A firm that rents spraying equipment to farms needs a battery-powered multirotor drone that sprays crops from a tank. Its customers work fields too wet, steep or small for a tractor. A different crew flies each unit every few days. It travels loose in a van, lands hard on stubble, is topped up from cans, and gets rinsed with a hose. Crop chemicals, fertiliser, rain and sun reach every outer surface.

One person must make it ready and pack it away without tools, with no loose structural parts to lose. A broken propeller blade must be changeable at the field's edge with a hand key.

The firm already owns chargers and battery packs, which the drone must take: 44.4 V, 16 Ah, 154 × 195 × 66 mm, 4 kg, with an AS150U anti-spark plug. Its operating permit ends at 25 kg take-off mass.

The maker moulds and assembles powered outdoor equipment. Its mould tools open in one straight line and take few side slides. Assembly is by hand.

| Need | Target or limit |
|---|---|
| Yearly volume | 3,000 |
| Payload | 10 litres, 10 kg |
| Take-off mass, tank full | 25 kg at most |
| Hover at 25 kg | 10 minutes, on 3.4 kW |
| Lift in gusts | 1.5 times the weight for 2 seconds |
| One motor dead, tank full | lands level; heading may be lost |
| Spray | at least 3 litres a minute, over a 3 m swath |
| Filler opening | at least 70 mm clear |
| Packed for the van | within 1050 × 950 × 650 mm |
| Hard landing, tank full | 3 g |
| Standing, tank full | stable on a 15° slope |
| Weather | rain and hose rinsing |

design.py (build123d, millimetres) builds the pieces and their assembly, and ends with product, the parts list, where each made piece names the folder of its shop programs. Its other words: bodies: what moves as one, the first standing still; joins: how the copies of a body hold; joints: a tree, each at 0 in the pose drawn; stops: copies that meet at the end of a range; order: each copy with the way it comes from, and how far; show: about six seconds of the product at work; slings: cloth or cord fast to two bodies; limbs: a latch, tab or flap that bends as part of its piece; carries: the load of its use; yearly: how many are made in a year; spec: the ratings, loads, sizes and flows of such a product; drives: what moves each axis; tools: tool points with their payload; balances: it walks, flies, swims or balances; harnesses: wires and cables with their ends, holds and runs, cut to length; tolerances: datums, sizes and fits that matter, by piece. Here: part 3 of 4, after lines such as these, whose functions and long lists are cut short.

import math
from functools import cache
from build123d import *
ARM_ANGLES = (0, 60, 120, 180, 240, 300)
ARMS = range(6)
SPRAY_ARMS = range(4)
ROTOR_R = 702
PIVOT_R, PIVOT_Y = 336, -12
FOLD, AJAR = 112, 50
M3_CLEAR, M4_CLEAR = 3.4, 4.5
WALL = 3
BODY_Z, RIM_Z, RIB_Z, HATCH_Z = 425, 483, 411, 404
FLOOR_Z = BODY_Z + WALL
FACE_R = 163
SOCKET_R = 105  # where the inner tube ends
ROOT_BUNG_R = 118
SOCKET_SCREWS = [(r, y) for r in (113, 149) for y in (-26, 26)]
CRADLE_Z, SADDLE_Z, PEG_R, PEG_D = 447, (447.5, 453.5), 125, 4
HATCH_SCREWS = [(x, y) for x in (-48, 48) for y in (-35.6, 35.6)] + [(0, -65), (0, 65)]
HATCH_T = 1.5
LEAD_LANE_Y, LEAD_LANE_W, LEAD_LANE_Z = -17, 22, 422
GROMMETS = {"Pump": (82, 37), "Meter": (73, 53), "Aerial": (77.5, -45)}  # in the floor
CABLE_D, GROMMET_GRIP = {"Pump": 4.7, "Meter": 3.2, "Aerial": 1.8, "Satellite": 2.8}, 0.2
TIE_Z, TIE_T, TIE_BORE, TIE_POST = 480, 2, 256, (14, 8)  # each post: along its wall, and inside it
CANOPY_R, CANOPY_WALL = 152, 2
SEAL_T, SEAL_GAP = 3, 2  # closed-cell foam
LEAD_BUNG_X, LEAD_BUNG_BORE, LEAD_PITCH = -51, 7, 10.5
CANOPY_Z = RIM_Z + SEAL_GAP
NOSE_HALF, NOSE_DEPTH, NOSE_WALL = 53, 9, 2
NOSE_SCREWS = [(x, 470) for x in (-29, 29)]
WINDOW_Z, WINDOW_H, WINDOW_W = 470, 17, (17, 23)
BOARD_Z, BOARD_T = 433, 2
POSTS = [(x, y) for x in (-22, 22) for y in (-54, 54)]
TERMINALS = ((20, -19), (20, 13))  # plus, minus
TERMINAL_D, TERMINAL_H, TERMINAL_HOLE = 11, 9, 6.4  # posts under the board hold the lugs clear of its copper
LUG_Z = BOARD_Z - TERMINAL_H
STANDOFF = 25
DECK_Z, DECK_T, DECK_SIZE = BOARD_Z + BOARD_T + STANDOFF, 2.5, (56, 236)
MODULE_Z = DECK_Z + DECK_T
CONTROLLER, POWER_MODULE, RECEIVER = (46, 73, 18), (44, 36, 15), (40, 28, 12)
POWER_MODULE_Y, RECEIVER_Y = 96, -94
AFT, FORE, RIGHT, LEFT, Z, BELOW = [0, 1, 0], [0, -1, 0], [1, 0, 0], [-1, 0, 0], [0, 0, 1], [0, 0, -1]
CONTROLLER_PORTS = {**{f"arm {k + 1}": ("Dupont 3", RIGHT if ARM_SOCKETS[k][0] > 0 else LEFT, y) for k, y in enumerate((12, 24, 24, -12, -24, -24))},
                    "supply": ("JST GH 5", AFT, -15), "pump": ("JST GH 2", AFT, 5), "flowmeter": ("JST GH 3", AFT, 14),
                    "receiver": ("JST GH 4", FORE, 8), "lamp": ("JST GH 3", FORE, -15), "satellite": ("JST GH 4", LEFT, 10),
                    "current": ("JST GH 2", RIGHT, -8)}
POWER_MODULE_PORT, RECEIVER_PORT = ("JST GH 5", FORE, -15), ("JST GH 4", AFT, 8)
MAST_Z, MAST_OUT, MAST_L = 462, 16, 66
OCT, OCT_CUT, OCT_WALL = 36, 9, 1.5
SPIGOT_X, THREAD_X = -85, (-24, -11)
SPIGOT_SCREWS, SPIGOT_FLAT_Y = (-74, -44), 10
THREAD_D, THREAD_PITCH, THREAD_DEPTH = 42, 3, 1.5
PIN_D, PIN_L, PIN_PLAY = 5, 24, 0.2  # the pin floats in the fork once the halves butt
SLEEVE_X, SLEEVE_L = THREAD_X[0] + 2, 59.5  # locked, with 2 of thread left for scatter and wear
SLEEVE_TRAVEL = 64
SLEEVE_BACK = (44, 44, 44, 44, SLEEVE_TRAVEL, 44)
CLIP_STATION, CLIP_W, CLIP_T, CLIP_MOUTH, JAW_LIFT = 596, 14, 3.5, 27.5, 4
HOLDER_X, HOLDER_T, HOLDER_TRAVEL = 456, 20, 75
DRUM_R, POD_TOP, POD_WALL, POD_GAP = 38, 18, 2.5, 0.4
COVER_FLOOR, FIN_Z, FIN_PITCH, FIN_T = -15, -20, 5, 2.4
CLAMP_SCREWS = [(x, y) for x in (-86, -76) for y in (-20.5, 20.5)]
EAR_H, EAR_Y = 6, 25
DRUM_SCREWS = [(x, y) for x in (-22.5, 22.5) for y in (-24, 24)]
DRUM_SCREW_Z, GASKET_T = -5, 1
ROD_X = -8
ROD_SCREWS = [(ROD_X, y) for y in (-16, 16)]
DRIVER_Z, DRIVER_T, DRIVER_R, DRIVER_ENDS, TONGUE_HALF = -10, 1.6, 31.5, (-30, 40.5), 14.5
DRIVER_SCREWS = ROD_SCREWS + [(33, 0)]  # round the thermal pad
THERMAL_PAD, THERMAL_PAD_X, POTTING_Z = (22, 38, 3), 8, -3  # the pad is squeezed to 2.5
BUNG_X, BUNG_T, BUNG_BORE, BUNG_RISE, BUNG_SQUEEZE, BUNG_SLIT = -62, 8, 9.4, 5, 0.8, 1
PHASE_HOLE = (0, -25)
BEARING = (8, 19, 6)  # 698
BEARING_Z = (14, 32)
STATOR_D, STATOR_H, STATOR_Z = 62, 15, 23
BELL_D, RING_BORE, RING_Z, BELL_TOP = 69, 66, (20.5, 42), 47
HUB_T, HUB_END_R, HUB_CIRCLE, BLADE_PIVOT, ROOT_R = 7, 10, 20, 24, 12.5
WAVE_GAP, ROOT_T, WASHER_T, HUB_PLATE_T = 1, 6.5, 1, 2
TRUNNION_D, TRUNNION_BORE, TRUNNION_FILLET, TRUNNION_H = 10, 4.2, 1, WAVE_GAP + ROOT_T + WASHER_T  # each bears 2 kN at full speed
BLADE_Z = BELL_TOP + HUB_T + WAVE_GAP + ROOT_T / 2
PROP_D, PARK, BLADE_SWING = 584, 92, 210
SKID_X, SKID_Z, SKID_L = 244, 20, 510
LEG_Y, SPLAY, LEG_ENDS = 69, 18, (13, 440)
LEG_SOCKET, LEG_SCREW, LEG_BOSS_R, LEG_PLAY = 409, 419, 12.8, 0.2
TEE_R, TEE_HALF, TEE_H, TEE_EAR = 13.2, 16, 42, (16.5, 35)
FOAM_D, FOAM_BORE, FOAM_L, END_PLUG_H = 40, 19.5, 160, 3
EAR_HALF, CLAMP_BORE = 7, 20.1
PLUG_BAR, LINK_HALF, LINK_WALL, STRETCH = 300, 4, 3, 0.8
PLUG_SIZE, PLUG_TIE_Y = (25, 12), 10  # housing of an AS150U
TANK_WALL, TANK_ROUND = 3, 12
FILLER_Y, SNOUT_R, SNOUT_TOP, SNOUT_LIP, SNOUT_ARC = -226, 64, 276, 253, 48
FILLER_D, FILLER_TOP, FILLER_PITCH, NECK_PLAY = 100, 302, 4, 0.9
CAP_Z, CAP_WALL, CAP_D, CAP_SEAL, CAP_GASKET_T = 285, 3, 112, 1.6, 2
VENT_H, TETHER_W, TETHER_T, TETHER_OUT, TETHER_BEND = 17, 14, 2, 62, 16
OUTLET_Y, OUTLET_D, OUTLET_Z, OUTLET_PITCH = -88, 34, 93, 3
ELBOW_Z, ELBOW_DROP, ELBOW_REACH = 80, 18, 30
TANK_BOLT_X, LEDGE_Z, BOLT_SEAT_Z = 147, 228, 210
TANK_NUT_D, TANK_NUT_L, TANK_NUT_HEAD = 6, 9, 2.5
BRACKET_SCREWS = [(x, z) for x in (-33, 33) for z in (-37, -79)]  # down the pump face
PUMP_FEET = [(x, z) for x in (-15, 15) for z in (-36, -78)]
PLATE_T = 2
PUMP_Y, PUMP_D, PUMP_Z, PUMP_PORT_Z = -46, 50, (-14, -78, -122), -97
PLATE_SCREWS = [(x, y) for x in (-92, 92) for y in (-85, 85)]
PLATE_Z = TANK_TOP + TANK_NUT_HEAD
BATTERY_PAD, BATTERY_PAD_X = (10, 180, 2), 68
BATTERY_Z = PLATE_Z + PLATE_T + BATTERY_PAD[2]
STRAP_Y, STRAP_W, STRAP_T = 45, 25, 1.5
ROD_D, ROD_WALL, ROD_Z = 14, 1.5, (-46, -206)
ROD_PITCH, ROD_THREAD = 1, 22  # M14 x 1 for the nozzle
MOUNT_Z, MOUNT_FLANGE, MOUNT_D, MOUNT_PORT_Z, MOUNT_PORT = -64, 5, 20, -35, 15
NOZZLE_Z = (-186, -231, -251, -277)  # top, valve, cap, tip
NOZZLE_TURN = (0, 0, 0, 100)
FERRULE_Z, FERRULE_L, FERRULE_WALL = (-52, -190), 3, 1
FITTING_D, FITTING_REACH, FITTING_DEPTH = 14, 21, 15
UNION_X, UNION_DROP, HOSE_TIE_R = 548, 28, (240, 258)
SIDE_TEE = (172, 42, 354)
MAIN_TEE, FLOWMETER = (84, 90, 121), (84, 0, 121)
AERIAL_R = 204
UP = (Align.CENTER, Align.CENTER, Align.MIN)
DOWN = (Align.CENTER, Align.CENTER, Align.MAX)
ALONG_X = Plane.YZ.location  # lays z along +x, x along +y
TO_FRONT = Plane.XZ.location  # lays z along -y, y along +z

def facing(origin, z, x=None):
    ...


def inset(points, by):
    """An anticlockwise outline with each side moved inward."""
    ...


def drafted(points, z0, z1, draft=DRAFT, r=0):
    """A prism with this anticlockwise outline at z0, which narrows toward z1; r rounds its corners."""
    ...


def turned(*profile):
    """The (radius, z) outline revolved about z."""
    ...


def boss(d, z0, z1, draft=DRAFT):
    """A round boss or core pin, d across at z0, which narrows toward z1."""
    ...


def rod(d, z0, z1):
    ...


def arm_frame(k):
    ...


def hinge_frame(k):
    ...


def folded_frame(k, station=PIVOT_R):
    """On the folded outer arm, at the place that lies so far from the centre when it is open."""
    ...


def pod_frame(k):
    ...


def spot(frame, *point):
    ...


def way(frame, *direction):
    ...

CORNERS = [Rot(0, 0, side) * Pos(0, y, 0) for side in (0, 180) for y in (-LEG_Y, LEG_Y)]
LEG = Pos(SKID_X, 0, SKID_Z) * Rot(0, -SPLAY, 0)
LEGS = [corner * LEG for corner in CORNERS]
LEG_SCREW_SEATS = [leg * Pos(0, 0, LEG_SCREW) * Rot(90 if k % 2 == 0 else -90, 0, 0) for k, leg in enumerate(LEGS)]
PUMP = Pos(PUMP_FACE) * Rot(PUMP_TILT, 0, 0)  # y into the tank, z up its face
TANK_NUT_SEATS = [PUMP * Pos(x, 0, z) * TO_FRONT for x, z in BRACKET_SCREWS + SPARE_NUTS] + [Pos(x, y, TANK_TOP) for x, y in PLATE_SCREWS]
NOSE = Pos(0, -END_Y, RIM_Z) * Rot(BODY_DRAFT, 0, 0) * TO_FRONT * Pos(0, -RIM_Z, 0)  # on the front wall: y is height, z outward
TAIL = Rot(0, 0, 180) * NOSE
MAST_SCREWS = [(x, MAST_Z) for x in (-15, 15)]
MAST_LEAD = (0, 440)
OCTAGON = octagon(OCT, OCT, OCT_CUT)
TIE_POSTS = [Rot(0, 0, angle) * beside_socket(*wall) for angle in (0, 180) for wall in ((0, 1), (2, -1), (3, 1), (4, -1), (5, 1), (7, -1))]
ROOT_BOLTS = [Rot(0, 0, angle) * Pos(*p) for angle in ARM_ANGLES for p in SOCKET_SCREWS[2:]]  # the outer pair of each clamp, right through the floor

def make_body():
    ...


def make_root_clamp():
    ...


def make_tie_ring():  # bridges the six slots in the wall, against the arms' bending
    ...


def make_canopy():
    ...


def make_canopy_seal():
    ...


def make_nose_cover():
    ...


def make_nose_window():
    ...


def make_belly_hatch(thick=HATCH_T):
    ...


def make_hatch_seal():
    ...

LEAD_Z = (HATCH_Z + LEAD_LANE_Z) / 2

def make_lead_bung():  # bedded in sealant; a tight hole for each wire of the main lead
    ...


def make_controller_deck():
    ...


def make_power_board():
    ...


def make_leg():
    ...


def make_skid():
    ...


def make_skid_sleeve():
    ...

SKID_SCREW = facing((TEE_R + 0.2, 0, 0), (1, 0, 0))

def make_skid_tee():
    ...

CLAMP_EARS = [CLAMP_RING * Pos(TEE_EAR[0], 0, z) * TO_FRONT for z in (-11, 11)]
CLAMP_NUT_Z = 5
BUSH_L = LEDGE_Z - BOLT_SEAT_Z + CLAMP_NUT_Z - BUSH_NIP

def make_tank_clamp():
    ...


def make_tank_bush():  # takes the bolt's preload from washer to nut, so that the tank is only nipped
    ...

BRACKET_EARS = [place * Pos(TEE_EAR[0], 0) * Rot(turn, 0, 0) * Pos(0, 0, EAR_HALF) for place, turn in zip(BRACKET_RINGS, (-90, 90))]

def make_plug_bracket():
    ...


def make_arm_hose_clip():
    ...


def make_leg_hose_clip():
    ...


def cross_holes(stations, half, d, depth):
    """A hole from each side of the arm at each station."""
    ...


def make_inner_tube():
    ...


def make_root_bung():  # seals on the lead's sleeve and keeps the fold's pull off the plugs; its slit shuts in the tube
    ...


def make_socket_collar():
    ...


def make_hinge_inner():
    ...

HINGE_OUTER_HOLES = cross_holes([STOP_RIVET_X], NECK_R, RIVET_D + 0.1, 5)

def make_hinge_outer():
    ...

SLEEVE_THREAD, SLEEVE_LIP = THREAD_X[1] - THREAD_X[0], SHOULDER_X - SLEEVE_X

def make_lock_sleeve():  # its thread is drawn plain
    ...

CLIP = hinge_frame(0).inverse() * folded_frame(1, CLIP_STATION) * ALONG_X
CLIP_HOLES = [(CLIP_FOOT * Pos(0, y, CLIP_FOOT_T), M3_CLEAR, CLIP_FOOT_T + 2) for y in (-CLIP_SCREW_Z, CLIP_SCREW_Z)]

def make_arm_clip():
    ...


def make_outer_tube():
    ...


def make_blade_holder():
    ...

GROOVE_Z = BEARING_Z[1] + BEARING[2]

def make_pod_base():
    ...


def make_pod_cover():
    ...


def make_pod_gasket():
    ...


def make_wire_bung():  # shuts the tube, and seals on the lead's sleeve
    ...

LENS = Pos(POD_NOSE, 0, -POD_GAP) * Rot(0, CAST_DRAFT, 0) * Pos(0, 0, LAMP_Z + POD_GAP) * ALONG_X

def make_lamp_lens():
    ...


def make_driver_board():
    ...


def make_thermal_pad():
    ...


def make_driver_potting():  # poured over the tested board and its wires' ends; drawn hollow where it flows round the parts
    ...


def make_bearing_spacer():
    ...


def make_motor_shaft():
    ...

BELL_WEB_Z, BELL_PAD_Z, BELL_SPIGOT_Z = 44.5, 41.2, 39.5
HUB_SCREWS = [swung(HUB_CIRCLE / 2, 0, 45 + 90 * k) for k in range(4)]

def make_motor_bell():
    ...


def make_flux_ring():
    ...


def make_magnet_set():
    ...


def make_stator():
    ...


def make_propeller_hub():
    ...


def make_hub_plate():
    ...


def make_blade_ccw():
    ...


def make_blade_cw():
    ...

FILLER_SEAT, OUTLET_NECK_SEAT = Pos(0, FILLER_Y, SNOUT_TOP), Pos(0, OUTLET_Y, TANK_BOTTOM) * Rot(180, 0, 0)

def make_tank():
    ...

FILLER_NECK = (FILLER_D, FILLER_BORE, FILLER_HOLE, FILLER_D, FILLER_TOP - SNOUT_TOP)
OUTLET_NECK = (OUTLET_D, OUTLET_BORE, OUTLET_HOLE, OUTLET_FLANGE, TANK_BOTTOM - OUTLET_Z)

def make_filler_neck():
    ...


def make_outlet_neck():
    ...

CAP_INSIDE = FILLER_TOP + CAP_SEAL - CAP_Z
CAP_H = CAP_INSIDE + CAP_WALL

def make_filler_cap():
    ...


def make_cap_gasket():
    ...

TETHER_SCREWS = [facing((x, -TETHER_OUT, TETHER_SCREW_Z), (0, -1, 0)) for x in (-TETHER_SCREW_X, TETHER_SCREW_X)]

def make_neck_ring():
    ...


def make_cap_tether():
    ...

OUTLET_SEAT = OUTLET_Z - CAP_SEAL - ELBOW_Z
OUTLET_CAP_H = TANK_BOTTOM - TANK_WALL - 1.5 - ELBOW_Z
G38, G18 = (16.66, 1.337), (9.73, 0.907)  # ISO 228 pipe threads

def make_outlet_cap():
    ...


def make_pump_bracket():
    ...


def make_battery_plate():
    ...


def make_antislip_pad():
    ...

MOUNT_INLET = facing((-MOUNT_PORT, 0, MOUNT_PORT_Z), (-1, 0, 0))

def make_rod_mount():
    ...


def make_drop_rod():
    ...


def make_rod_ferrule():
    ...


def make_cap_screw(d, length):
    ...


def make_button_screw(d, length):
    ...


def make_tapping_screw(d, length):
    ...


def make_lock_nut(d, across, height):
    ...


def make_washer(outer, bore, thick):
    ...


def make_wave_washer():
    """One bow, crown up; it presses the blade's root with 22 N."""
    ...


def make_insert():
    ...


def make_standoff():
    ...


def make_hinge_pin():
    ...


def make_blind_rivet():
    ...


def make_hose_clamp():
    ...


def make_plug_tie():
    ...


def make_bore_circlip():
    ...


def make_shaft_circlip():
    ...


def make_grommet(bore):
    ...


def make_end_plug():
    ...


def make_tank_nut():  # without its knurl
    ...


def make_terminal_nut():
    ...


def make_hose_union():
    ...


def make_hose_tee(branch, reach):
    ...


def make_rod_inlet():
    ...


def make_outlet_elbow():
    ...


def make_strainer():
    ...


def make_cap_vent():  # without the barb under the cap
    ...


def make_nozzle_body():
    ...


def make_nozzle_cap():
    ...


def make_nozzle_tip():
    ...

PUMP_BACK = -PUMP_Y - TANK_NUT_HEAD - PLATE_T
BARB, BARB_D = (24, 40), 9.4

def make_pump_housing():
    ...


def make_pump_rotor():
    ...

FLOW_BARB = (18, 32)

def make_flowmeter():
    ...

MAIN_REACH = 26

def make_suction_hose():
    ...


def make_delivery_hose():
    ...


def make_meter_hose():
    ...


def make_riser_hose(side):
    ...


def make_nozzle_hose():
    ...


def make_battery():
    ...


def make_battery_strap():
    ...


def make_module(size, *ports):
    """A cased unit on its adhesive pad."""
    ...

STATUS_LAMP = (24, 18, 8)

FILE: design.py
def make_status_lamp():
    with BuildPart() as lamp:
        Box(*STATUS_LAMP, align=DOWN)
        add(boss(11, 0, 6, 10))
    return lamp.part


def make_mast_foot():
    with BuildPart() as foot:
        Box(40, 16, 3, align=UP)
        with GridLocations(11.2, 0, 2, 1):
            Box(3, 12, MAST_OUT + 6, align=UP)
        with Locations((0, -6, 0)):
            Box(14.2, 4, MAST_OUT + 12, align=UP)  # rest for the folded mast
        with Locations((0, 9, 0)):
            Box(14.2, 6, MAST_OUT - 4, align=UP)  # stop for the raised mast
        add(Pos(0, 0, MAST_OUT) * ALONG_X * rod(3, -7, 7))
        with GridLocations(2 * MAST_SCREWS[1][0], 0, 2, 1):
            Hole(M3_CLEAR / 2)
    return foot.part


def make_satellite_mast():
    with BuildPart() as mast:
        add(ALONG_X * rod(7.8, -4, 4))
        add(turned((0, 0), (2.5, 0), (4, 5), (4, MAST_L - 6), (9, MAST_L), (27, MAST_L + 2), (28, MAST_L + 9), (22, MAST_L + 15), (0, MAST_L + 16)))
        add(ALONG_X * rod(3.06, -5, 5), mode=Mode.SUBTRACT)
    return mast.part


def make_aerial():
    with BuildPart() as aerial:
        add(ALONG_X * (drafted(inset(OCTAGON, -1.5), -7, 7, 0) - drafted(OCTAGON, -7, 7, 0)))  # strap
        with Locations((0, 0, OCT / 2)):
            add(turned((0, 0), (6.5, 0), (6.5, 16), (5, 18), (4.5, 72), (3, 75), (0, 75)))
    return aerial.part


# ---------------------------------------------------------------- Where the copies stand
FLIP = Rot(180, 0, 0)
HINGES, OUTERS, PODS = ([frame(k) for k in ARMS] for frame in (hinge_frame, folded_frame, pod_frame))
RODS = [PODS[k] * Pos(ROD_X, 0) for k in SPRAY_ARMS]
NOZZLES = [frame * Rot(0, 0, turn) for frame, turn in zip(RODS, NOZZLE_TURN)]
SKIDS = [Rot(0, 0, side) * LEG * TO_FRONT for side in (0, 180)]
SKID_ENDS = [skid * end * Pos(0, 0, SKID_L / 2) for skid in SKIDS for end in (Pos(), FLIP)]
FANS = [frame * Rot(0, 0, 90 - angle) for frame, angle in zip(RODS, ARM_ANGLES)]  # with the arms open, each fan lies across the line of flight
PLUG_BRACKET = LEGS[3] * Pos(0, -LEG_Y, PLUG_BAR)
BARB_CLAMPS = [*[PUMP * facing((side * (BARB[0] + 3), PUMP_Y, PUMP_PORT_Z), (side, 0, 0), (0, side, 0)) for side in (-1, 1)],
               *[Pos(FLOWMETER) * facing((0, side * (FLOW_BARB[0] + 2), 0), (0, side, 0), (side, 0, 0)) for side in (-1, 1)]]
SIDE_TEES = [Pos(side * SIDE_TEE[0], *SIDE_TEE[1:]) for side in (1, -1)]
FILLER = Pos(0, FILLER_Y, 0)
BRACKET = PUMP * Pos(0, -TANK_NUT_HEAD, 0) * TO_FRONT
PUMP_AXIS = PUMP * Pos(0, PUMP_Y, 0)
PIVOTS = [Pos(0, side * BLADE_PIVOT, BELL_TOP + HUB_T) for side in (1, -1)]
PARKED = [Pos(0, side * BLADE_PIVOT, BLADE_Z) * Rot(0, 0, side * (90 + PARK)) for side in (1, -1)]
LUG_T, BOLT_WASHER_T = 1, 1.6


def each(frames, *places):
    return [frame * place for frame in frames for place in places]


def seats(holes):
    return [seat for seat, _, _ in holes]


def toward_tee(leg, tee):
    to = (leg.inverse() * tee * Pos(0, 0, -13)).position
    return leg * Pos(0, 0, to.Z) * Rot(0, 0, math.degrees(math.atan2(to.Y, to.X)))


# Pieces that go in along their own z
SEATS = {
    "Canopy insert": [Rot(0, 0, a) * Pos(CANOPY_R, 0, CANOPY_Z) for a in ARM_ANGLES],
    "Board insert": [Pos(*p, BOARD_Z) for p in POSTS],
    **{f"{cable} grommet": [Pos(*p, FLOOR_Z)] for cable, p in GROMMETS.items()},
    "Satellite grommet": [TAIL * Pos(MAST_LEAD)],
    "Tie screw": each(TIE_POSTS, Pos(0, 0, TIE_Z + TIE_T)),
    "Canopy screw": [Rot(0, 0, a) * Pos(CANOPY_R, 0, CANOPY_Z + CANOPY_WALL) for a in ARM_ANGLES],
    "Nose screw": [NOSE * Pos(*p, 3) for p in NOSE_SCREWS],
    "Mast screw": [TAIL * Pos(*p, 3) for p in MAST_SCREWS],
    "Hatch screw": [Pos(*p, HATCH_Z - SEAL_GAP - HATCH_T) * FLIP for p in HATCH_SCREWS],
    "Standoff": [Pos(*p, BOARD_Z + BOARD_T) for p in POSTS],
    "Deck screw": [Pos(*p, MODULE_Z) for p in POSTS],
    "Terminal nut": [Pos(*p, BOARD_Z) * FLIP for p in TERMINALS],
    "Terminal screw": [Pos(*p, LUG_Z - LUG_T) * FLIP for p in TERMINALS],
    "Leg screw": each(LEG_SCREW_SEATS, Pos(0, 0, LEG_BOSS_R - 0.05)),
    "Tee screw": each(LEGS, *[Pos(x, 0, TEE_EAR[1]) * TO_FRONT * Pos(0, 0, EAR_HALF) for x in (-TEE_EAR[0], TEE_EAR[0])]),
    "Skid screw": each(LEGS, SKID_SCREW),
    "Plug bracket screw": each([PLUG_BRACKET], *BRACKET_EARS),
    "Skid sleeve": each(SKID_ENDS, Pos(0, 0, -FOAM_L)),
    "Skid plug": SKID_ENDS,
    "Leg plug": each(LEGS, Pos(0, 0, LEG_ENDS[1] - END_PLUG_H)),
    "Clamp screw": each([corner * Pos(TANK_BOLT_X, 0, LEDGE_Z) for corner in CORNERS], *[ear * Pos(0, 0, EAR_HALF) for ear in CLAMP_EARS]),
    "Tank bush": each(CORNERS, Pos(TANK_BOLT_X, 0, BOLT_SEAT_Z + BUSH_L) * FLIP),
    "Tank washer": each(CORNERS, Pos(TANK_BOLT_X, 0, BOLT_SEAT_Z) * FLIP),
    "Tank bolt": each(CORNERS, Pos(TANK_BOLT_X, 0, BOLT_SEAT_Z - 1.6) * FLIP),
    "Tank nut": TANK_NUT_SEATS,
    "Bracket screw": [BRACKET * Pos(*p, PLATE_T) for p in BRACKET_SCREWS],
    "Pump screw": [BRACKET * Pos(p) * FLIP for p in PUMP_FEET],
    "Plate screw": [Pos(*p, PLATE_Z + PLATE_T) for p in PLATE_SCREWS],
    "Tether screw": each([FILLER_SEAT], *[seat * Pos(0, 0, TETHER_T) for seat in TETHER_SCREWS]),
    "Socket screw": [Rot(0, 0, a) * Pos(*p, SADDLE_Z[1]) for a in ARM_ANGLES for p in SOCKET_SCREWS[:2]],
    "Bolt washer": each(ROOT_BOLTS, Pos(0, 0, SADDLE_Z[1]), Pos(0, 0, BODY_Z) * FLIP),
    "Root bolt": each(ROOT_BOLTS, Pos(0, 0, SADDLE_Z[1] + BOLT_WASHER_T)),
    "Root nut": each(ROOT_BOLTS, Pos(0, 0, BODY_Z - BOLT_WASHER_T) * FLIP),
    "Spigot screw": each(HINGES, *seats(cross_holes(SPIGOT_SCREWS, OCT / 2, 0, 0))),
    "Hinge pin": each(HINGES, Pos(0, PIVOT_Y, -PIN_L / 2)),
    "Stop rivet": each(OUTERS, *seats(HINGE_OUTER_HOLES)),
    "Clip screw": each(HINGES, *[CLIP * seat for seat in seats(CLIP_HOLES)]),
    "Pod clamp screw": each(PODS, *[Pos(*p, EAR_H) for p in CLAMP_SCREWS]),
    "Pod cover screw": each(PODS, *[Pos(*p, DRUM_SCREW_Z) * FLIP for p in DRUM_SCREWS]),
    "Driver screw": each(PODS, *[Pos(*p, DRIVER_Z + DRIVER_T) for p in DRIVER_SCREWS]),
    "Hub screw": each(PODS, *[Pos(*p, BELL_TOP + HUB_T) for p in HUB_SCREWS]),
    "Blade screw": each(PODS, *[pivot * Pos(0, 0, TRUNNION_H + HUB_PLATE_T) for pivot in PIVOTS]),
    "Mount screw": each(PODS[:4], *[Pos(*p, FIN_Z - MOUNT_FLANGE) * FLIP for p in ROD_SCREWS]),
    "Rod inlet": each(RODS, MOUNT_INLET),
}


def copies(piece, frames, *places):
    return [place * piece for place in (each(frames, *places) if places else frames)]


if __name__ == "__main__":
    tapping, ear_screw, cross_screw = (make_tapping_screw(2.9, length) for length in (9.5, 14, 25))
    button_m3, button_m4, cap_m3 = make_button_screw(3, 8), make_button_screw(4, 10), make_cap_screw(3, 12)
    assembly = Compound(children=[
        Pos() * make_body(),  # Body-1
        Pos() * make_canopy(),  # Canopy-1
        Pos(0, 0, RIM_Z) * make_canopy_seal(),  # Canopy seal-1
        NOSE * make_nose_cover(),  # Nose cover-1
        NOSE * Pos(0, WINDOW_Z, NOSE_DEPTH - NOSE_WALL) * make_nose_window(),  # Nose window-1
        Pos(0, 0, HATCH_Z - SEAL_GAP - HATCH_T) * make_belly_hatch(),  # Belly hatch-1
        Pos(0, 0, HATCH_Z - SEAL_GAP) * make_hatch_seal(),  # Hatch seal-1
        Pos(0, 0, TIE_Z) * make_tie_ring(),  # Tie ring-1
        *copies(make_tapping_screw(4.2, 13), SEATS["Tie screw"]),  # Tie screw
        Pos(LEAD_BUNG_X - BUNG_T / 2, LEAD_LANE_Y, LEAD_Z) * ALONG_X * make_lead_bung(),  # Lead bung-1
        *copies(make_insert(), SEATS["Canopy insert"]),  # Canopy insert
        *copies(make_insert(), SEATS["Board insert"]),  # Board insert
        *copies(make_grommet(CABLE_D["Pump"] - GROMMET_GRIP), SEATS["Pump grommet"]),  # Pump grommet
        *copies(make_grommet(CABLE_D["Meter"] - GROMMET_GRIP), SEATS["Meter grommet"]),  # Meter grommet
        *copies(make_grommet(CABLE_D["Aerial"] - GROMMET_GRIP), SEATS["Aerial grommet"]),  # Aerial grommet
        *copies(make_grommet(CABLE_D["Satellite"] - GROMMET_GRIP), SEATS["Satellite grommet"]),  # Satellite grommet
        *copies(button_m3, SEATS["Canopy screw"]),  # Canopy screw
        *copies(tapping, SEATS["Nose screw"]),  # Nose screw
        *copies(make_tapping_screw(2.9, 13), SEATS["Hatch screw"]),  # Hatch screw

        Pos(0, 0, BOARD_Z) * make_power_board(),  # Power board-1
        *copies(make_terminal_nut(), SEATS["Terminal nut"]),  # Terminal nut
        *copies(make_button_screw(6, 8), SEATS["Terminal screw"]),  # Terminal screw
        *copies(make_standoff(), SEATS["Standoff"]),  # Standoff
        Pos(0, 0, DECK_Z) * make_controller_deck(),  # Controller deck-1
        *copies(button_m3, SEATS["Deck screw"]),  # Deck screw
        Pos(0, 0, MODULE_Z) * make_module(CONTROLLER, *CONTROLLER_PORTS.values()),  # Flight controller-1

        Pos(0, POWER_MODULE_Y, MODULE_Z) * make_module(POWER_MODULE, POWER_MODULE_PORT),  # Power module-1
        Pos(0, RECEIVER_Y, MODULE_Z) * make_module(RECEIVER, RECEIVER_PORT),  # Receiver-1
        NOSE * Pos(0, WINDOW_Z, -WALL) * make_status_lamp(),  # Status lamp-1
        TAIL * Pos(0, MAST_Z) * make_mast_foot(),  # Mast foot-1
        TAIL * Pos(0, MAST_Z, MAST_OUT) * make_satellite_mast(),  # Satellite mast-1
        *copies(tapping, SEATS["Mast screw"]),  # Mast screw
        arm_frame(0) * Pos(AERIAL_R, 0) * make_aerial(),  # Aerial-1

        *copies(make_leg(), [leg * Rot(0, 0, 180 * k) for k, leg in enumerate(LEGS)]),  # Leg
        *copies(cross_screw, SEATS["Leg screw"]),  # Leg screw
        *copies(make_skid_tee(), LEGS),  # Skid tee
        *copies(ear_screw, SEATS["Tee screw"]),  # Tee screw
        *copies(make_skid(), SKIDS),  # Skid
        *copies(cross_screw, SEATS["Skid screw"]),  # Skid screw
        *copies(make_skid_sleeve(), SEATS["Skid sleeve"]),  # Skid sleeve
        *copies(make_end_plug(), SEATS["Skid plug"]),  # Skid plug
        *copies(make_end_plug(), SEATS["Leg plug"]),  # Leg plug
        PLUG_BRACKET * make_plug_bracket(),  # Plug bracket-1
        *copies(ear_screw, SEATS["Plug bracket screw"]),  # Plug bracket screw
        PLUG_BRACKET * Pos(0, PLUG_TIE_Y) * make_plug_tie(),  # Plug tie-1
        *copies(make_tank_clamp(), CORNERS, Pos(TANK_BOLT_X, 0, LEDGE_Z)),  # Tank clamp
        *copies(ear_screw, SEATS["Clamp screw"]),  # Clamp screw
        *copies(make_lock_nut(6, 10, 7), CORNERS, Pos(TANK_BOLT_X, 0, LEDGE_Z + CLAMP_NUT_Z) * Rot(0, 0, 90)),  # Clamp nut

        Pos() * make_tank(),  # Tank-1
        FILLER_SEAT * make_filler_neck(),  # Filler neck-1
        OUTLET_NECK_SEAT * make_outlet_neck(),  # Outlet neck-1
        *copies(make_tank_bush(), SEATS["Tank bush"]),  # Tank bush
        *copies(make_washer(18, 6.4, 1.6), SEATS["Tank washer"]),  # Tank washer
        *copies(make_cap_screw(6, 35), SEATS["Tank bolt"]),  # Tank bolt
        *copies(make_tank_nut(), SEATS["Tank nut"]),  # Tank nut
        FILLER * Pos(0, 0, CAP_Z) * make_filler_cap(),  # Filler cap-1
        FILLER * Pos(0, 0, CAP_Z + CAP_INSIDE - CAP_GASKET_T) * make_cap_gasket(),  # Cap gasket-1
        FILLER * Pos(0, 0, CAP_Z + CAP_H) * make_cap_vent(),  # Cap vent-1
        FILLER_SEAT * make_neck_ring(),  # Neck ring-1
        FILLER_SEAT * make_cap_tether(),  # Cap tether-1
        *copies(tapping, SEATS["Tether screw"]),  # Tether screw
        Pos(0, OUTLET_Y, ELBOW_Z) * make_outlet_cap(),  # Outlet cap-1
        Pos(0, OUTLET_Y, ELBOW_Z + OUTLET_SEAT) * make_strainer(),  # Strainer-1
        Pos(0, OUTLET_Y, ELBOW_Z) * make_outlet_elbow(),  # Outlet elbow-1
        BRACKET * make_pump_bracket(),  # Pump bracket-1
        *copies(button_m4, SEATS["Bracket screw"]),  # Bracket screw
        PUMP_AXIS * make_pump_housing(),  # Pump housing-1
        PUMP_AXIS * make_pump_rotor(),  # Pump rotor-1
        *copies(button_m4, SEATS["Pump screw"]),  # Pump screw
        Pos(0, 0, PLATE_Z) * make_battery_plate(),  # Battery plate-1
        *copies(button_m4, SEATS["Plate screw"]),  # Plate screw
        *copies(make_antislip_pad(), [Pos(x, 0, PLATE_Z + PLATE_T) for x in (-BATTERY_PAD_X, BATTERY_PAD_X)]),  # Antislip pad
        Pos(0, 0, BATTERY_Z) * make_battery(),  # Battery-1
        *copies(make_battery_strap(), [Pos(0, y, PLATE_Z) for y in (-STRAP_Y, STRAP_Y)]),  # Battery strap

        *copies(make_inner_tube(), HINGES, Pos(SOCKET_R - PIVOT_R, 0)),  # Inner tube
        *copies(make_root_bung(), HINGES, Pos(ROOT_BUNG_R - BUNG_T / 2 - PIVOT_R, 0) * ALONG_X),  # Root bung
        *copies(make_root_clamp(), [Rot(0, 0, angle) for angle in ARM_ANGLES]),  # Root clamp
        *copies(make_tapping_screw(4.2, 19), SEATS["Socket screw"]),  # Socket screw
        *copies(make_washer(9, 4.3, BOLT_WASHER_T), SEATS["Bolt washer"]),  # Bolt washer
        *copies(make_cap_screw(4, 40), SEATS["Root bolt"]),  # Root bolt
        *copies(make_lock_nut(4, 7, 6), SEATS["Root nut"]),  # Root nut
        *copies(make_socket_collar(), HINGES, Pos(FACE_R - 1 - PIVOT_R, 0) * ALONG_X),  # Socket collar
        *copies(make_hinge_inner(), HINGES),  # Hinge inner
        *copies(make_tapping_screw(2.9, 8), SEATS["Spigot screw"]),  # Spigot screw
        *copies(make_arm_clip(), HINGES, CLIP),  # Arm clip
        *copies(make_tapping_screw(2.9, 13), SEATS["Clip screw"]),  # Clip screw
        *copies(make_hinge_pin(), SEATS["Hinge pin"]),  # Hinge pin
        *copies(make_hinge_outer(), OUTERS),  # Hinge outer
        *copies(make_lock_sleeve(), [outer * Pos(SLEEVE_X + back, 0) * ALONG_X for outer, back in zip(OUTERS, SLEEVE_BACK)]),  # Lock sleeve
        *copies(make_outer_tube(), OUTERS),  # Outer tube
        *copies(make_blind_rivet(), SEATS["Stop rivet"]),  # Stop rivet

        *copies(make_pod_base(), PODS),  # Pod base
        *copies(make_pod_cover(), PODS),  # Pod cover
        *copies(make_pod_gasket(), PODS, Pos(0, 0, -GASKET_T / 2)),  # Pod gasket
        *copies(make_wire_bung(), PODS, Pos(BUNG_X - BUNG_T / 2, 0) * ALONG_X),  # Wire bung
        *copies(make_lamp_lens(), PODS, LENS),  # Lamp lens
        *copies(cap_m3, SEATS["Pod clamp screw"]),  # Pod clamp screw
        *copies(cap_m3, SEATS["Pod cover screw"]),  # Pod cover screw
        *copies(make_driver_board(), PODS, Pos(0, 0, DRIVER_Z)),  # Driver board
        *copies(make_thermal_pad(), PODS, Pos(THERMAL_PAD_X, 0, COVER_FLOOR + POD_WALL)),  # Thermal pad
        *copies(make_driver_potting(), PODS),  # Driver potting
        *copies(make_button_screw(3, 5), SEATS["Driver screw"]),  # Driver screw
        *copies(make_grommet(8), PODS, Pos(*PHASE_HOLE, POD_TOP)),  # Phase grommet
        *copies(make_washer(BEARING[1], 12, BEARING[2]), PODS, *[Pos(0, 0, z) for z in BEARING_Z]),  # Bearing outer ring
        *copies(make_washer(11.5, BEARING[0], BEARING[2]), PODS, *[Pos(0, 0, z) for z in BEARING_Z]),  # Bearing inner ring
        *copies(make_bearing_spacer(), PODS, Pos(0, 0, BEARING_Z[0] + BEARING[2])),  # Bearing spacer
        *copies(make_bore_circlip(), PODS, Pos(0, 0, GROOVE_Z)),  # Bore circlip
        *copies(make_washer(11.4, 8.2, BELL_SPIGOT_Z - GROOVE_Z), PODS, Pos(0, 0, GROOVE_Z)),  # Preload spring
        *copies(make_stator(), PODS),  # Motor stator
        *copies(make_magnet_set(), PODS),  # Motor magnets
        *copies(make_flux_ring(), PODS),  # Flux ring
        *copies(make_motor_bell(), PODS),  # Motor bell
        *copies(make_motor_shaft(), PODS),  # Motor shaft
        *copies(make_shaft_circlip(), PODS, Pos(0, 0, BEARING_Z[0] - 0.85)),  # Shaft circlip

        *copies(make_propeller_hub(), PODS, Pos(0, 0, BELL_TOP)),  # Propeller hub
        *copies(cap_m3, SEATS["Hub screw"]),  # Hub screw
        *copies(make_wave_washer(), PODS, *PIVOTS),  # Wave washer
        *copies(make_washer(2 * HUB_END_R, TRUNNION_D + 0.5, WASHER_T), each(PODS, *PIVOTS), Pos(0, 0, WAVE_GAP + ROOT_T)),  # Root washer
        *copies(make_blade_ccw(), PODS[1::2], *PARKED),  # Propeller blade CCW
        *copies(make_blade_cw(), PODS[0::2], *PARKED),  # Propeller blade CW
        *copies(make_hub_plate(), PODS, Pos(0, 0, BLADE_Z + ROOT_T / 2 + WASHER_T)),  # Hub plate
        *copies(make_button_screw(4, 16), SEATS["Blade screw"]),  # Blade screw
        *copies(make_blade_holder(), PODS, Pos(HOLDER_X - ROTOR_R, 0) * ALONG_X),  # Blade holder

        Pos() * make_suction_hose(),  # Suction hose-1
        Pos() * make_delivery_hose(),  # Delivery hose-1
        Pos(FLOWMETER) * make_flowmeter(),  # Flowmeter-1
        Pos(FLOWMETER) * Pos(0, FLOW_BARB[0]) * Rot(-90, 0, 0) * make_meter_hose(),  # Meter hose-1
        *copies(make_hose_clamp(), BARB_CLAMPS),  # Hose clamp
        Pos(MAIN_TEE) * Rot(0, 90, 180) * make_hose_tee(12, MAIN_REACH),  # Main tee-1
        Pos() * make_riser_hose(1),  # Right riser hose-1
        Pos() * make_riser_hose(-1),  # Left riser hose-1
        *copies(make_hose_tee(8, FITTING_REACH + 2), SIDE_TEES),  # Side tee
        *copies(make_leg_hose_clip(), [toward_tee(leg, tee) for leg, tee in zip(LEGS[1:3], SIDE_TEES)]),  # Leg hose clip
        *copies(make_arm_hose_clip(), PODS[:4], facing((UNION_X - ROTOR_R, 0, 0), (1, 0, 0), (0, 0, -1))),  # Arm hose clip
        *copies(make_hose_union(), PODS[:4], Pos(UNION_X - ROTOR_R, 0, -UNION_DROP) * ALONG_X),  # Hose union
        *copies(make_nozzle_hose(), PODS[:4]),  # Nozzle hose
        *copies(make_rod_mount(), RODS),  # Rod mount
        *copies(make_button_screw(3, 10), SEATS["Mount screw"]),  # Mount screw
        *copies(make_rod_inlet(), SEATS["Rod inlet"]),  # Rod inlet
        *copies(make_drop_rod(), RODS, Pos(0, 0, ROD_Z[1])),  # Drop rod
        *copies(make_rod_ferrule(), RODS, *[Pos(0, 0, z) for z in FERRULE_Z]),  # Rod ferrule
        *copies(make_nozzle_body(), NOZZLES),  # Nozzle body
        *copies(make_nozzle_cap(), NOZZLES),  # Nozzle cap
        *copies(make_nozzle_tip(), FANS),  # Nozzle tip
    ])


# ---------------------------------------------------------------- Pieces, joins, joints and order
def made(name, material, finish, **more):
    return {name: {"folder": name.lower().replace(" ", "_"), "material": material, "finish": finish, **more}}


def bought(what, *names, **more):
    return {name: {"bought": what, **more} for name in names}


def thread(male, d, pitch, start, end):
    return {"male": male, "d": d, "pitch": pitch, "from": list(start), "to": list(end)}


NYLON, BLACK, ANODISED, PAINTED, BLUE = "PA6-GF30", "#1d1f22 plastic", "#17181a anodised", "#17181a paint", "#1c2a5e plastic"
IVORY = "#efe9d2 plastic"
STAINLESS = {"material": "stainless steel 304", "finish": "stainless steel"}
SPRING_STAINLESS = {"material": "stainless spring steel 301", "finish": "stainless steel"}
MOTOR = "frameless brushless outrunner motor 6215, 180 KV, 44.4 V, sensorless"
PUMP_UNIT = "brushless motor 44.4 V 60 W with driver and diaphragm pump head, 5 l/min, 3.5 bar"
NOZZLE_UNIT = "flat fan spray nozzle 110-02 with anti-drip valve, bayonet cap and sealed M14 x 1 inlet"
MAST_UNIT = "satellite receiver and compass 5 V 0.5 W on a folding mast with torque hinge"
GROMMET = {"material": "rubber", "finish": "black rubber", "grams": 1, "flexible": True}
HOSE = {"material": "TPU", "finish": "#e9e6d8 plastic"}
AMBER_HOSE = {"material": "TPU", "finish": "#d9a23a plastic"}

pieces = {
    **made("Body", NYLON, BLACK),
    **made("Canopy", "ABS", "#1f56c8 paint"),
    **made("Canopy seal", "foam", "black rubber"),
    **made("Nose cover", NYLON, BLACK),
    **made("Nose window", "PC", "clear"),
    **made("Belly hatch", "aluminium 5052-H32", ANODISED),
    **made("Hatch seal", "foam", "black rubber"),
    **made("Tie ring", "aluminium 5052-H32", ANODISED),
    **made("Lead bung", "rubber EPDM", "black rubber"),
    **made("Controller deck", "aluminium 5052-H32", ANODISED),
    **made("Power board", "FR4", "black plastic"),
    **made("Leg", "aluminium 6061-T6", ANODISED),
    **made("Skid", "aluminium 6061-T6", ANODISED),
    **made("Skid tee", NYLON, BLACK),
    **made("Skid sleeve", "foam", "#55565a plastic"),
    **made("Plug bracket", NYLON, BLACK),
    **made("Tank clamp", NYLON, BLACK),
    **made("Tank bush", "stainless steel 304", "stainless steel"),
    **made("Tank", "HDPE", IVORY),
    **made("Filler neck", "HDPE", IVORY, threads=[thread(True, FILLER_D, FILLER_PITCH, (0, 0, CAP_Z - SNOUT_TOP), (0, 0, FILLER_NECK[-1]))]),
    **made("Outlet neck", "HDPE", IVORY, threads=[thread(True, OUTLET_D, OUTLET_PITCH, (0, 0, TANK_WALL), (0, 0, OUTLET_NECK[-1]))]),
    **made("Filler cap", "PP", BLACK, threads=[thread(False, FILLER_D, FILLER_PITCH, (0, 0, 0), (0, 0, CAP_INSIDE))]),
    **made("Cap gasket", "rubber EPDM", "black rubber"),
    **made("Neck ring", "TPU", BLACK),
    **made("Cap tether", "rubber EPDM", "black rubber"),
    **made("Outlet cap", "PP", BLACK, threads=[thread(False, OUTLET_D, OUTLET_PITCH, (0, 0, OUTLET_SEAT), (0, 0, OUTLET_CAP_H))]),
    **made("Pump bracket", "aluminium 5052-H32", ANODISED),
    **made("Battery plate", "aluminium 5052-H32", ANODISED),
    **made("Antislip pad", "rubber EPDM", "black rubber"),
    **made("Inner tube", "aluminium 6063-T6", ANODISED),
    **made("Root bung", "rubber EPDM", "black rubber"),
    **made("Root clamp", NYLON, BLACK),
    **made("Socket collar", "rubber EPDM", "black rubber"),
    **made("Hinge inner", NYLON, BLACK, threads=[thread(True, THREAD_D, THREAD_PITCH, (THREAD_X[0], 0, 0), (THREAD_X[1], 0, 0))]),
    **made("Hinge outer", NYLON, BLACK),
    **made("Lock sleeve", NYLON, BLACK, threads=[thread(False, THREAD_D, THREAD_PITCH, (0, 0, 0), (0, 0, SLEEVE_THREAD))]),
    **made("Arm clip", NYLON, BLACK),
    **made("Pod base", "aluminium A380", PAINTED),
    **made("Pod cover", "aluminium A380", PAINTED),
    **made("Pod gasket", "silicone", "black rubber"),
    **made("Wire bung", "rubber EPDM", "black rubber"),
    **made("Lamp lens", "PC", "clear"),
    **made("Driver board", "FR4", "green plastic"),
    **made("Bearing spacer", "aluminium 6061-T6", "aluminium"),
    **made("Flux ring", "mild steel S235", "#24262b paint"),
    **made("Motor bell", "aluminium 6061-T6", ANODISED),
    **made("Motor shaft", "stainless steel 420", "stainless steel"),
    **made("Propeller hub", "aluminium 7075-T6", ANODISED),
    **made("Hub plate", "aluminium 5052-H32", ANODISED),
    **made("Propeller blade CCW", NYLON, BLACK),
    **made("Propeller blade CW", NYLON, BLACK),
    **made("Blade holder", "foam", "#26262b plastic"),
    **made("Leg hose clip", "TPU", BLACK),
    **made("Arm hose clip", "TPU", BLACK),
    **made("Rod mount", NYLON, BLACK),
    **made("Drop rod", "aluminium 6061-T6", ANODISED, threads=[thread(True, ROD_D, ROD_PITCH, (0, 0, 0), (0, 0, ROD_THREAD))]),
    **made("Rod ferrule", "aluminium 6061-T6", "aluminium"),

    **bought("TAPPING 2.9x8", "Spigot screw", **STAINLESS),
    **bought("TAPPING 2.9x9.5", "Nose screw", "Mast screw", "Tether screw", **STAINLESS),
    **bought("TAPPING 2.9x13", "Clip screw", "Hatch screw", **STAINLESS),
    **bought("TAPPING 2.9x14", "Tee screw", "Clamp screw", "Plug bracket screw", **STAINLESS),
    **bought("TAPPING 2.9x25", "Leg screw", "Skid screw", **STAINLESS),
    **bought("TAPPING 4.2x13", "Tie screw", **STAINLESS),
    **bought("TAPPING 4.2x19", "Socket screw", **STAINLESS),  # tightened 0.8 N m beyond the torque that forms the thread
    **bought("ISO7380 M3x5 thread lock", "Driver screw", **STAINLESS),  # the thread lock also seals its hole
    **bought("ISO7380 M3x8 nylon patch", "Canopy screw", "Deck screw", **STAINLESS),
    **bought("ISO7380 M3x10 nylon patch", "Mount screw", **STAINLESS),
    **bought("ISO7380 M4x10 nylon patch", "Bracket screw", "Pump screw", "Plate screw", **STAINLESS),
    **bought("ISO7380 M4x16 nylon patch", "Blade screw", **STAINLESS),
    **bought("ISO7380 M6x8 thread lock", "Terminal screw", **STAINLESS),
    **bought("ISO4762 M3x12 thread lock", "Pod clamp screw", "Pod cover screw", "Hub screw", **STAINLESS),  # the pod's clamp is tightened to 0.3 N m
    **bought("ISO4762 M6x35", "Tank bolt", **STAINLESS),  # tightened to 3 N m on its bush
    **bought("ISO7040 M6", "Clamp nut", **STAINLESS),
    **bought("ISO4762 M4x40", "Root bolt", **STAINLESS),  # tightened 1 N m beyond the nut's drag
    **bought("ISO7040 M4", "Root nut", threads=[thread(False, 4, 0.7, (0, 0, 0), (0, 0, 6))], **STAINLESS),
    **bought("thick washer 4.3 x 9 x 1.6", "Bolt washer", grams=0.6, **STAINLESS),  # bedded in sealant
    **bought("light curved spring washer 10.5 x 20 x 0.3, 2.1 high when free, 20 N/mm", "Wave washer", grams=0.45, flexible=True, **SPRING_STAINLESS),
    **bought("crest-to-crest wave spring 8.2 x 11.4, 3 high when free, 13 N/mm", "Preload spring", grams=0.2, **SPRING_STAINLESS),  # drawn plain
    **bought("centre-grooved pin 5 x 24, ISO 8742", "Hinge pin", grams=3.7, **STAINLESS),
    **bought("closed-end blind rivet 3.2 x 8, dome, stainless, grip 3 to 5", "Stop rivet", grams=0.7, set=True, **STAINLESS),
    **bought("INSERT M3x5", "Canopy insert", "Board insert"),
    **bought("BEARING 698", "Bearing outer ring", "Bearing inner ring"),
    **bought("large washer ISO 7093 M6, 6.4 x 18 x 1.6", "Tank washer", grams=2.8, **STAINLESS),
    **bought("ptfe washer M10, 10.5 x 20 x 1", "Root washer", material="ptfe", finish="white plastic", grams=0.5),
    **bought("single-ear hose clamp 10.8 to 13.3, band 7 x 0.6", "Hose clamp", grams=2, flexible=True, **STAINLESS),
    **bought("cable tie 4.8 x 200, nylon, 220 N", "Plug tie", material="pa66", finish="black plastic", grams=1, flexible=True),
    **bought("bore circlip DIN 472 19 x 1, groove 20 x 1.1", "Bore circlip", material="spring steel", finish="blackened spring steel", grams=0.8),
    **bought("shaft circlip DIN 471 8 x 0.8, groove 7.6 x 0.9", "Shaft circlip", material="spring steel", finish="blackened spring steel", grams=0.24,
             flexible=True),
    **bought("rubber grommet for a 12 mm hole, 12 x 8, 3 mm panel", "Phase grommet", **GROMMET),
    **{f"{cable} grommet": {"bought": f"rubber membrane grommet IP67 for a 12 mm hole, 3 mm panel, pierced for a {d} mm cable", **GROMMET}
       for cable, d in CABLE_D.items()},
    **bought("tube end plug or cap, plug for tube dia. 20 x 1-2", "Skid plug", "Leg plug", material="polyethylene", finish="black plastic", grams=1.5,
             flexible=True),
    **bought("brass pillar M3 x 25 with a 6 mm stud", "Standoff", material="brass", finish="brass", grams=5,
             threads=[thread(True, 3, 0.5, (0, 0, 0), (0, 0, -6)), thread(False, 3, 0.5, (0, 0, STANDOFF), (0, 0, STANDOFF - 8))]),
    **bought("solder terminal post, blind M6, 9 high, 160 A, tinned brass", "Terminal nut", material="brass", finish="tin", grams=6,
             threads=[thread(False, 6, 1, (0, 0, TERMINAL_H), (0, 0, 1))]),
    **bought("blind knurled heat-set insert M4 with collar, brass", "Tank nut", material="brass", finish="brass", grams=2.4,
             threads=[thread(False, 4, 0.7, (0, 0, TANK_NUT_HEAD), (0, 0, 1 - TANK_NUT_L))]),
    **bought("roll-wrapped carbon fibre tube 30 x 27, cut, drilled and slotted", "Outer tube", material="carbon fibre", finish="#202124 plastic", grams=64),
    **bought("thermal pad 3 mm, 6 W/mK", "Thermal pad", material="silicone", finish="grey rubber", grams=5),
    **bought("clear two-part silicone potting compound", "Driver potting", material="silicone", finish="clear", grams=20),
    **bought(MOTOR, "Motor stator", material="electrical steel", finish="copper", grams=235),
    **bought(MOTOR, "Motor magnets", material="neodymium", finish="nickel", grams=34),
    **bought(PUMP_UNIT, "Pump housing", material=NYLON, finish=BLACK, grams=300,
             threads=[thread(False, 4, 0.7, (x, PUMP_BACK, z), (x, PUMP_BACK - 12, z)) for x, z in PUMP_FEET]),
    **bought(PUMP_UNIT, "Pump rotor", material="steel", finish="steel", grams=90),
    **bought(NOZZLE_UNIT, "Nozzle body", material="PP", finish=BLACK, grams=30,
             threads=[thread(False, ROD_D, ROD_PITCH, (0, 0, NOZZLE_Z[0]), (0, 0, ROD_Z[1]))]),
    **bought(NOZZLE_UNIT, "Nozzle cap", material="PP", finish="#12b070 plastic", grams=7),
    **bought(NOZZLE_UNIT, "Nozzle tip", material="acetal (POM)", finish="#12b070 plastic", grams=1),
    **bought(MAST_UNIT, "Mast foot", material="aluminium", finish=ANODISED, grams=12),
    **bought(MAST_UNIT, "Satellite mast", material="ASA", finish=BLACK, grams=55),
    **bought("flight controller 5 V 4 W with gyros, accelerometers and barometer", "Flight controller", material="aluminium",
             finish="dark grey paint", grams=90),
    **bought("power module 44.4 V to 5 V 3 A, fused", "Power module", material="aluminium", finish="dark grey paint", grams=45),
    **bought("radio receiver with telemetry 2.4 GHz, 5 V 1 W", "Receiver", material="ABS", finish=BLACK, grams=18),
    **bought("status lamp module 5 V 1 W", "Status lamp", material="PC", finish="white plastic", grams=8),
    **bought("whip aerial 2.4 GHz with strap clamp", "Aerial", material="TPU", finish=BLACK, grams=14),
    **bought("lithium polymer battery 12S 44.4 V 16 Ah with protection board and thermistor", "Battery", material="lithium polymer", finish="#1a1b1e plastic",
             grams=4000),
    **bought("hook-and-loop battery strap 25 x 520", "Battery strap", material="fabric", finish="black fabric", grams=14, flexible=True),
    **bought("pulse flowmeter 0.2 to 6 l/min, 5 V", "Flowmeter", material="acetal (POM)", finish="white plastic", grams=28),
    **bought("tank strainer 50 mesh with rubber sealing rim", "Strainer", material="rubber EPDM", finish="black rubber", grams=5),
    **bought("tank vent valve, push-in 8", "Cap vent", material="TPE", finish=BLACK, grams=5),
    **bought("push-in elbow G3/8 for 12 mm hose, plastic", "Outlet elbow", material="acetal (POM)", finish=BLUE, grams=20,
             threads=[thread(True, *G38, (0, 0, 0), (0, 0, 8))]),
    **bought("push-in fitting G1/8 for 8 mm hose, plastic", "Rod inlet", material="acetal (POM)", finish=BLUE, grams=5,
             threads=[thread(True, *G18, (0, 0, 0), (0, 0, -6))]),
    **bought("push-in tee 8-12-8", "Main tee", material="acetal (POM)", finish=BLUE, grams=14),
    **bought("push-in tee 8-8-8", "Side tee", material="acetal (POM)", finish=BLUE, grams=10),
    **bought("push-in union 8-8", "Hose union", material="acetal (POM)", finish=BLUE, grams=7),
    **bought("polyurethane hose 12 x 9, 187 long", "Suction hose", grams=11, tube=12, **AMBER_HOSE),
    **bought("polyurethane hose 12 x 9, 206 long", "Delivery hose", grams=12, tube=12, **AMBER_HOSE),
    **bought("polyurethane hose 12 x 9, 61 long", "Meter hose", grams=4, tube=12, **AMBER_HOSE),
    **bought("polyurethane hose 8 x 6, 310 long", "Right riser hose", grams=8, tube=8, **HOSE),
    **bought("polyurethane hose 8 x 6, 450 long", "Left riser hose", grams=12, tube=8, **HOSE),
    **bought("polyurethane hose 8 x 6, 120 long", "Nozzle hose", grams=3, tube=8, **HOSE),
}


def named(piece, k=0, count=1):
    """The names of the copies of a piece that belong to set k, with count copies to a set."""
    return [f"{piece}-{k * count + i + 1}" for i in range(count)]


def kit(k, counts):
    return [name for piece, count in counts.items() for name in named(piece, k, count)]


def blades(k):
    return named("Propeller blade CCW" if k % 2 else "Propeller blade CW", k // 2, 2)


JAWS = {"upper": 1, "lower": -1}


def jaws_open(n):
    return {f"{jaw} jaw {n}": JAW_LIFT for jaw in JAWS}


def unfolded(n, angle=FOLD):
    return jaws_open(n) | {f"fold {n}": angle}


ON_ARM = {"Hinge outer": 1, "Outer tube": 1, "Stop rivet": 2, "Wire bung": 1, "Pod base": 1, "Pod cover": 1, "Pod gasket": 1, "Lamp lens": 1,
          "Pod clamp screw": 4, "Pod cover screw": 4, "Driver board": 1, "Thermal pad": 1, "Driver screw": 3, "Driver potting": 1,
          "Phase grommet": 1, "Bearing outer ring": 2, "Bearing spacer": 1, "Bore circlip": 1, "Motor stator": 1}
ON_SPRAY_ARM = {"Arm hose clip": 1, "Hose union": 1, "Nozzle hose": 1, "Rod mount": 1, "Mount screw": 2, "Rod inlet": 1, "Drop rod": 1, "Rod ferrule": 2,
                "Nozzle body": 1, "Nozzle cap": 1, "Nozzle tip": 1}
ON_ROTOR = {"Motor bell": 1, "Flux ring": 1, "Motor magnets": 1, "Motor shaft": 1, "Shaft circlip": 1, "Preload spring": 1, "Bearing inner ring": 2,
            "Propeller hub": 1, "Hub screw": 4, "Wave washer": 2, "Root washer": 2, "Hub plate": 1, "Blade screw": 2}
HOSE_ENDS = {"Suction hose": ("Outlet elbow-1", "Pump housing-1"), "Delivery hose": ("Pump housing-1", "Flowmeter-1"),
             "Meter hose": ("Flowmeter-1", "Main tee-1"), "Right riser hose": ("Main tee-1", "Side tee-1"), "Left riser hose": ("Main tee-1", "Side tee-2")}
RPM = 6  # degrees a second
PEAK_THRUST = 110  # newtons from one rotor at 6200 rpm

bodies = {"frame": ["Body-1"], "pump": ["Pump rotor-1"], "filler cap": ["Filler cap-1", "Cap gasket-1", "Cap vent-1"], "mast": ["Satellite mast-1"]}
joints = [
    {"name": "pump", "type": "hinge", "on": "frame", "moves": "pump", "at": spot(PUMP_AXIS, 0, 0, PUMP_Z[1]), "axis": way(PUMP, *Z)},
    {"name": "filler cap", "type": "screw", "on": "frame", "moves": "filler cap", "at": [0, FILLER_Y, CAP_Z], "axis": Z, "pitch": FILLER_PITCH,
     "range": [0, 360 * (FILLER_TOP - CAP_Z) / FILLER_PITCH], "comes_out": True},
    {"name": "mast", "type": "hinge", "on": "frame", "moves": "mast", "at": spot(TAIL, 0, MAST_Z, MAST_OUT), "axis": [1, 0, 0], "range": [0, 90],
     "holds_by": ["Mast foot-1", "Satellite mast-1"]},
]
stops = [{"joint": "mast", "at": at, "between": ["Satellite mast-1", "Mast foot-1"]} for at in (0, 90)]
drives = [{"joint": "pump", "by": ["Pump housing-1", "Pump rotor-1"], "rated": 0.15, "peak": 0.3, "speed": 3000 * RPM}]
# The tube spreads both jaws of its clip as it goes in or out
limbs = [{"name": f"{jaw} jaw {(k + 1) % 6 + 1}", "of": f"Arm clip-{k + 1}", "box": [[-18, 17 * side - 8, -CLIP_W], [15, 17 * side + 8, CLIP_W]],
          "at": spot(HINGES[k] * CLIP, -14, 9 * side, 0), "axis": way(HINGES[k] * CLIP, 0, 0, side), "range": [0, JAW_LIFT]}
         for k in ARMS for jaw, side in JAWS.items()]
joins = [
    # Board, canopy and tank inserts are knurled and pressed in hot
    *[[name, "Body-1", "press"] for name in named("Board insert", 0, 4)],
    *[[name, "Power board-1", "solder"] for name in named("Terminal nut", 0, 2)],
    *[[f"{unit}-1", "Controller deck-1", "glue"] for unit in ("Flight controller", "Power module", "Receiver")],
    ["Status lamp-1", "Body-1", "glue"], ["Nose window-1", "Nose cover-1", "glue"], ["Aerial-1", "Inner tube-1", "clamp"],
    *[[f"{clamp}-{n}", f"Leg-{n}", "clamp"] for clamp in ("Skid tee", "Tank clamp") for n in (1, 2, 3, 4)],
    *[[f"{end}-{n}", f"Skid-{(n + 1) // 2}", "press"] for end in ("Skid sleeve", "Skid plug") for n in (1, 2, 3, 4)],
    *[["Plug bracket-1", f"Leg-{n}", "clamp"] for n in (3, 4)], ["Plug tie-1", "Plug bracket-1", "tie"],
    ["Canopy seal-1", "Body-1", "glue"], ["Lead bung-1", "Body-1", "glue"], ["Hatch seal-1", "Belly hatch-1", "glue"],
    # Each leg is plugged and set in sealant, as its seat opens into the body
    *[join for n in (1, 2, 3, 4) for join in ([f"Leg plug-{n}", f"Leg-{n}", "press"], [f"Leg-{n}", "Body-1", "glue"])],
    *[[name, "Tank-1", "press"] for name in named("Tank nut", 0, 10)], ["Filler neck-1", "Tank-1", "weld"], ["Outlet neck-1", "Tank-1", "weld"],
    ["Neck ring-1", "Filler neck-1", "press"], ["Cap vent-1", "Filler cap-1", "press"], ["Cap gasket-1", "Filler cap-1", "press"],
    ["Strainer-1", "Outlet cap-1", "press"],
    *[[f"{cable} grommet-1", "Body-1", "snap"] for cable in CABLE_D],
    *[[name, "Battery-1", "tie"] for name in named("Battery strap", 0, 2)],
    *[join for pad in named("Antislip pad", 0, 2) for join in ([pad, "Battery plate-1", "glue"], ["Battery-1", pad, "rests"])],
    # A push-in fitting holds its hose by a collet and seals it by an O-ring
    *[[f"{pipe}-1", port, "press"] for pipe, ports in HOSE_ENDS.items() for port in ports],
    *[[name, f"{pipe} hose-1", "crimp"] for name, pipe in zip(named("Hose clamp", 0, 4), ("Suction", "Delivery", "Delivery", "Meter"))],
    *[join for n in (1, 2) for join in ([f"Leg hose clip-{n}", f"Leg-{n + 1}", "press"], [f"Side tee-{n}", f"Leg hose clip-{n}", "press"])],
]
for k in ARMS:
    n, ahead, behind = k + 1, (k + 1) % 6 + 1, (k - 1) % 6 + 1
    outward = way(OUTERS[k], 1, 0, 0)
    opened = unfolded(ahead % 6 + 1, AJAR) | unfolded(ahead) | unfolded(n)  # each folded pod lies in the way of the arm behind it
    straight = unfolded(ahead, AJAR) | unfolded(n)
    locked, freed = {f"sleeve {n}.slide": -SLEEVE_BACK[k]}, {f"holder {n}": HOLDER_TRAVEL}
    spread = {f"blade {n}a": -PARK, f"blade {n}b": PARK}
    bodies |= {f"arm {n}": kit(k, ON_ARM) + (kit(k, ON_SPRAY_ARM) if k in SPRAY_ARMS else []), f"sleeve {n}": [f"Lock sleeve-{n}"],
               f"holder {n}": [f"Blade holder-{n}"],
               f"rotor {n}": kit(k, ON_ROTOR), **{name: [blade] for name, blade in zip(spread, blades(k))}}
    joints += [
        # The pin carries the swinging arm; in flight the sleeve clamps the halves' lands together
        {"name": f"fold {n}", "type": "hinge", "on": "frame", "moves": f"arm {n}", "at": spot(HINGES[k], 0, PIVOT_Y, 0), "axis": Z, "range": [0, FOLD],
         "after": unfolded(ahead, AJAR) | jaws_open(n), "holds_by": [f"Arm clip-{behind}", f"Outer tube-{n}"]},
        # The sleeve slides freely, and is screwed over its last 11
        {"name": f"sleeve {n}", "type": "turn-slide", "on": f"arm {n}", "moves": f"sleeve {n}", "at": spot(OUTERS[k], SLEEVE_BACK[k], 0, 0), "axis": outward,
         "range": [-SLEEVE_BACK[k], SLEEVE_TRAVEL - SLEEVE_BACK[k]], "after": straight},
        # Once it is off the blades' tips, the holder is pulled off the tube and stays on the ground
        {"name": f"holder {n}", "type": "slide", "on": f"arm {n}", "moves": f"holder {n}", "at": spot(folded_frame(k, HOLDER_X), 0, 0, 0),
         "axis": way(OUTERS[k], -1, 0, 0), "range": [0, HOLDER_TRAVEL],
         "comes_out": True, "after": straight | locked, "holds_by": [f"Blade holder-{n}", f"Outer tube-{n}"]},
        {"name": f"rotor {n}", "type": "hinge", "on": f"arm {n}", "moves": f"rotor {n}", "at": spot(PODS[k], 0, 0, STATOR_Z), "axis": Z,
         "after": opened | locked | freed | spread},
        *[{"name": name, "type": "hinge", "on": f"rotor {n}", "moves": name, "at": spot(PODS[k] * pivot, 0, 0, 4), "axis": Z,
           "range": sorted([0, math.copysign(BLADE_SWING, angle)]),
           "after": opened | locked | freed, "holds_by": [washer, blade]}
          for (name, angle), pivot, blade, washer in zip(spread.items(), PIVOTS, blades(k), named("Wave washer", k, 2))],
    ]
    stops += [{"joint": f"fold {n}", "at": 0, "between": [f"Outer tube-{n}", f"Arm clip-{behind}"]},
              {"joint": f"fold {n}", "at": FOLD, "between": [f"Hinge outer-{n}", f"Hinge inner-{n}"]},
              {"joint": f"sleeve {n}.slide", "at": -SLEEVE_BACK[k], "between": [f"Lock sleeve-{n}", f"Hinge outer-{n}"]}]
    drives += [{"joint": f"rotor {n}", "by": [f"Motor stator-{n}", f"Motor magnets-{n}"], "rated": 1.4, "peak": 3, "speed": 6200 * RPM}]
    pairs = [("Root clamp", "Inner tube", "clamp"), ("Canopy insert", "Root clamp", "press"), ("Hinge pin", "Hinge inner", "press"),
             ("Outer tube", "Hinge outer", "glue"), ("Socket collar", "Inner tube", "press"), ("Pod base", "Outer tube", "clamp"),
             ("Lamp lens", "Pod cover", "glue"), ("Root bung", "Inner tube", "press"),
             ("Motor stator", "Pod base", "glue"), ("Motor magnets", "Flux ring", "glue"), ("Flux ring", "Motor bell", "press"),
             ("Motor shaft", "Motor bell", "press"),
             ("Thermal pad", "Pod cover", "glue"), ("Driver potting", "Pod cover", "glue"),
             ("Wire bung", "Outer tube", "press"), ("Phase grommet", "Pod base", "snap"),
             ("Bore circlip", "Pod base", "snap"), ("Shaft circlip", "Motor shaft", "snap")]
    if k in SPRAY_ARMS:
        pairs += [("Arm hose clip", "Outer tube", "press"), ("Hose union", "Arm hose clip", "press"), ("Nozzle hose", "Hose union", "press"),
                  ("Nozzle hose", "Rod inlet", "press"), ("Drop rod", "Rod mount", "glue"), ("Nozzle body", "Drop rod", "crimp")]
        # The ferrules ride on loose and are crimped last; the lower one then locks the nozzle on its thread
        joins += [[ferrule, f"{on}-{n}", "crimp"] for ferrule, on in zip(named("Rod ferrule", k, 2), ("Rod mount", "Nozzle body"))]
    joins += [[f"{a}-{n}", f"{b}-{n}", how] for a, b, how in pairs]
    joins += [[name, f"Outer tube-{n}", "stake"] for name in named("Stop rivet", k, 2)]
    joins += [[name, f"Pod base-{n}", "press"] for name in named("Bearing outer ring", k, 2)]


def put(names, source=None, travel=40, **more):
    names = [names] if isinstance(names, str) else names
    return {"put": names, **({"from": source, "travel": travel} if source else {}), **more}


def drive_in(piece, k=0, count=None, travel=20):
    """Steps that bring in a set of screws or plugs along their own axes; those that lie alike share a step."""
    count = count or len(SEATS[piece])
    ways = {}
    for name, seat in zip(named(piece, k, count), SEATS[piece][k * count:]):
        ways.setdefault(tuple(way(seat, *Z)), []).append(name)
    return [put(names, list(source), travel) for source, names in ways.items()]


def group(name, *steps):
    return {"group": name, "steps": list(steps)}
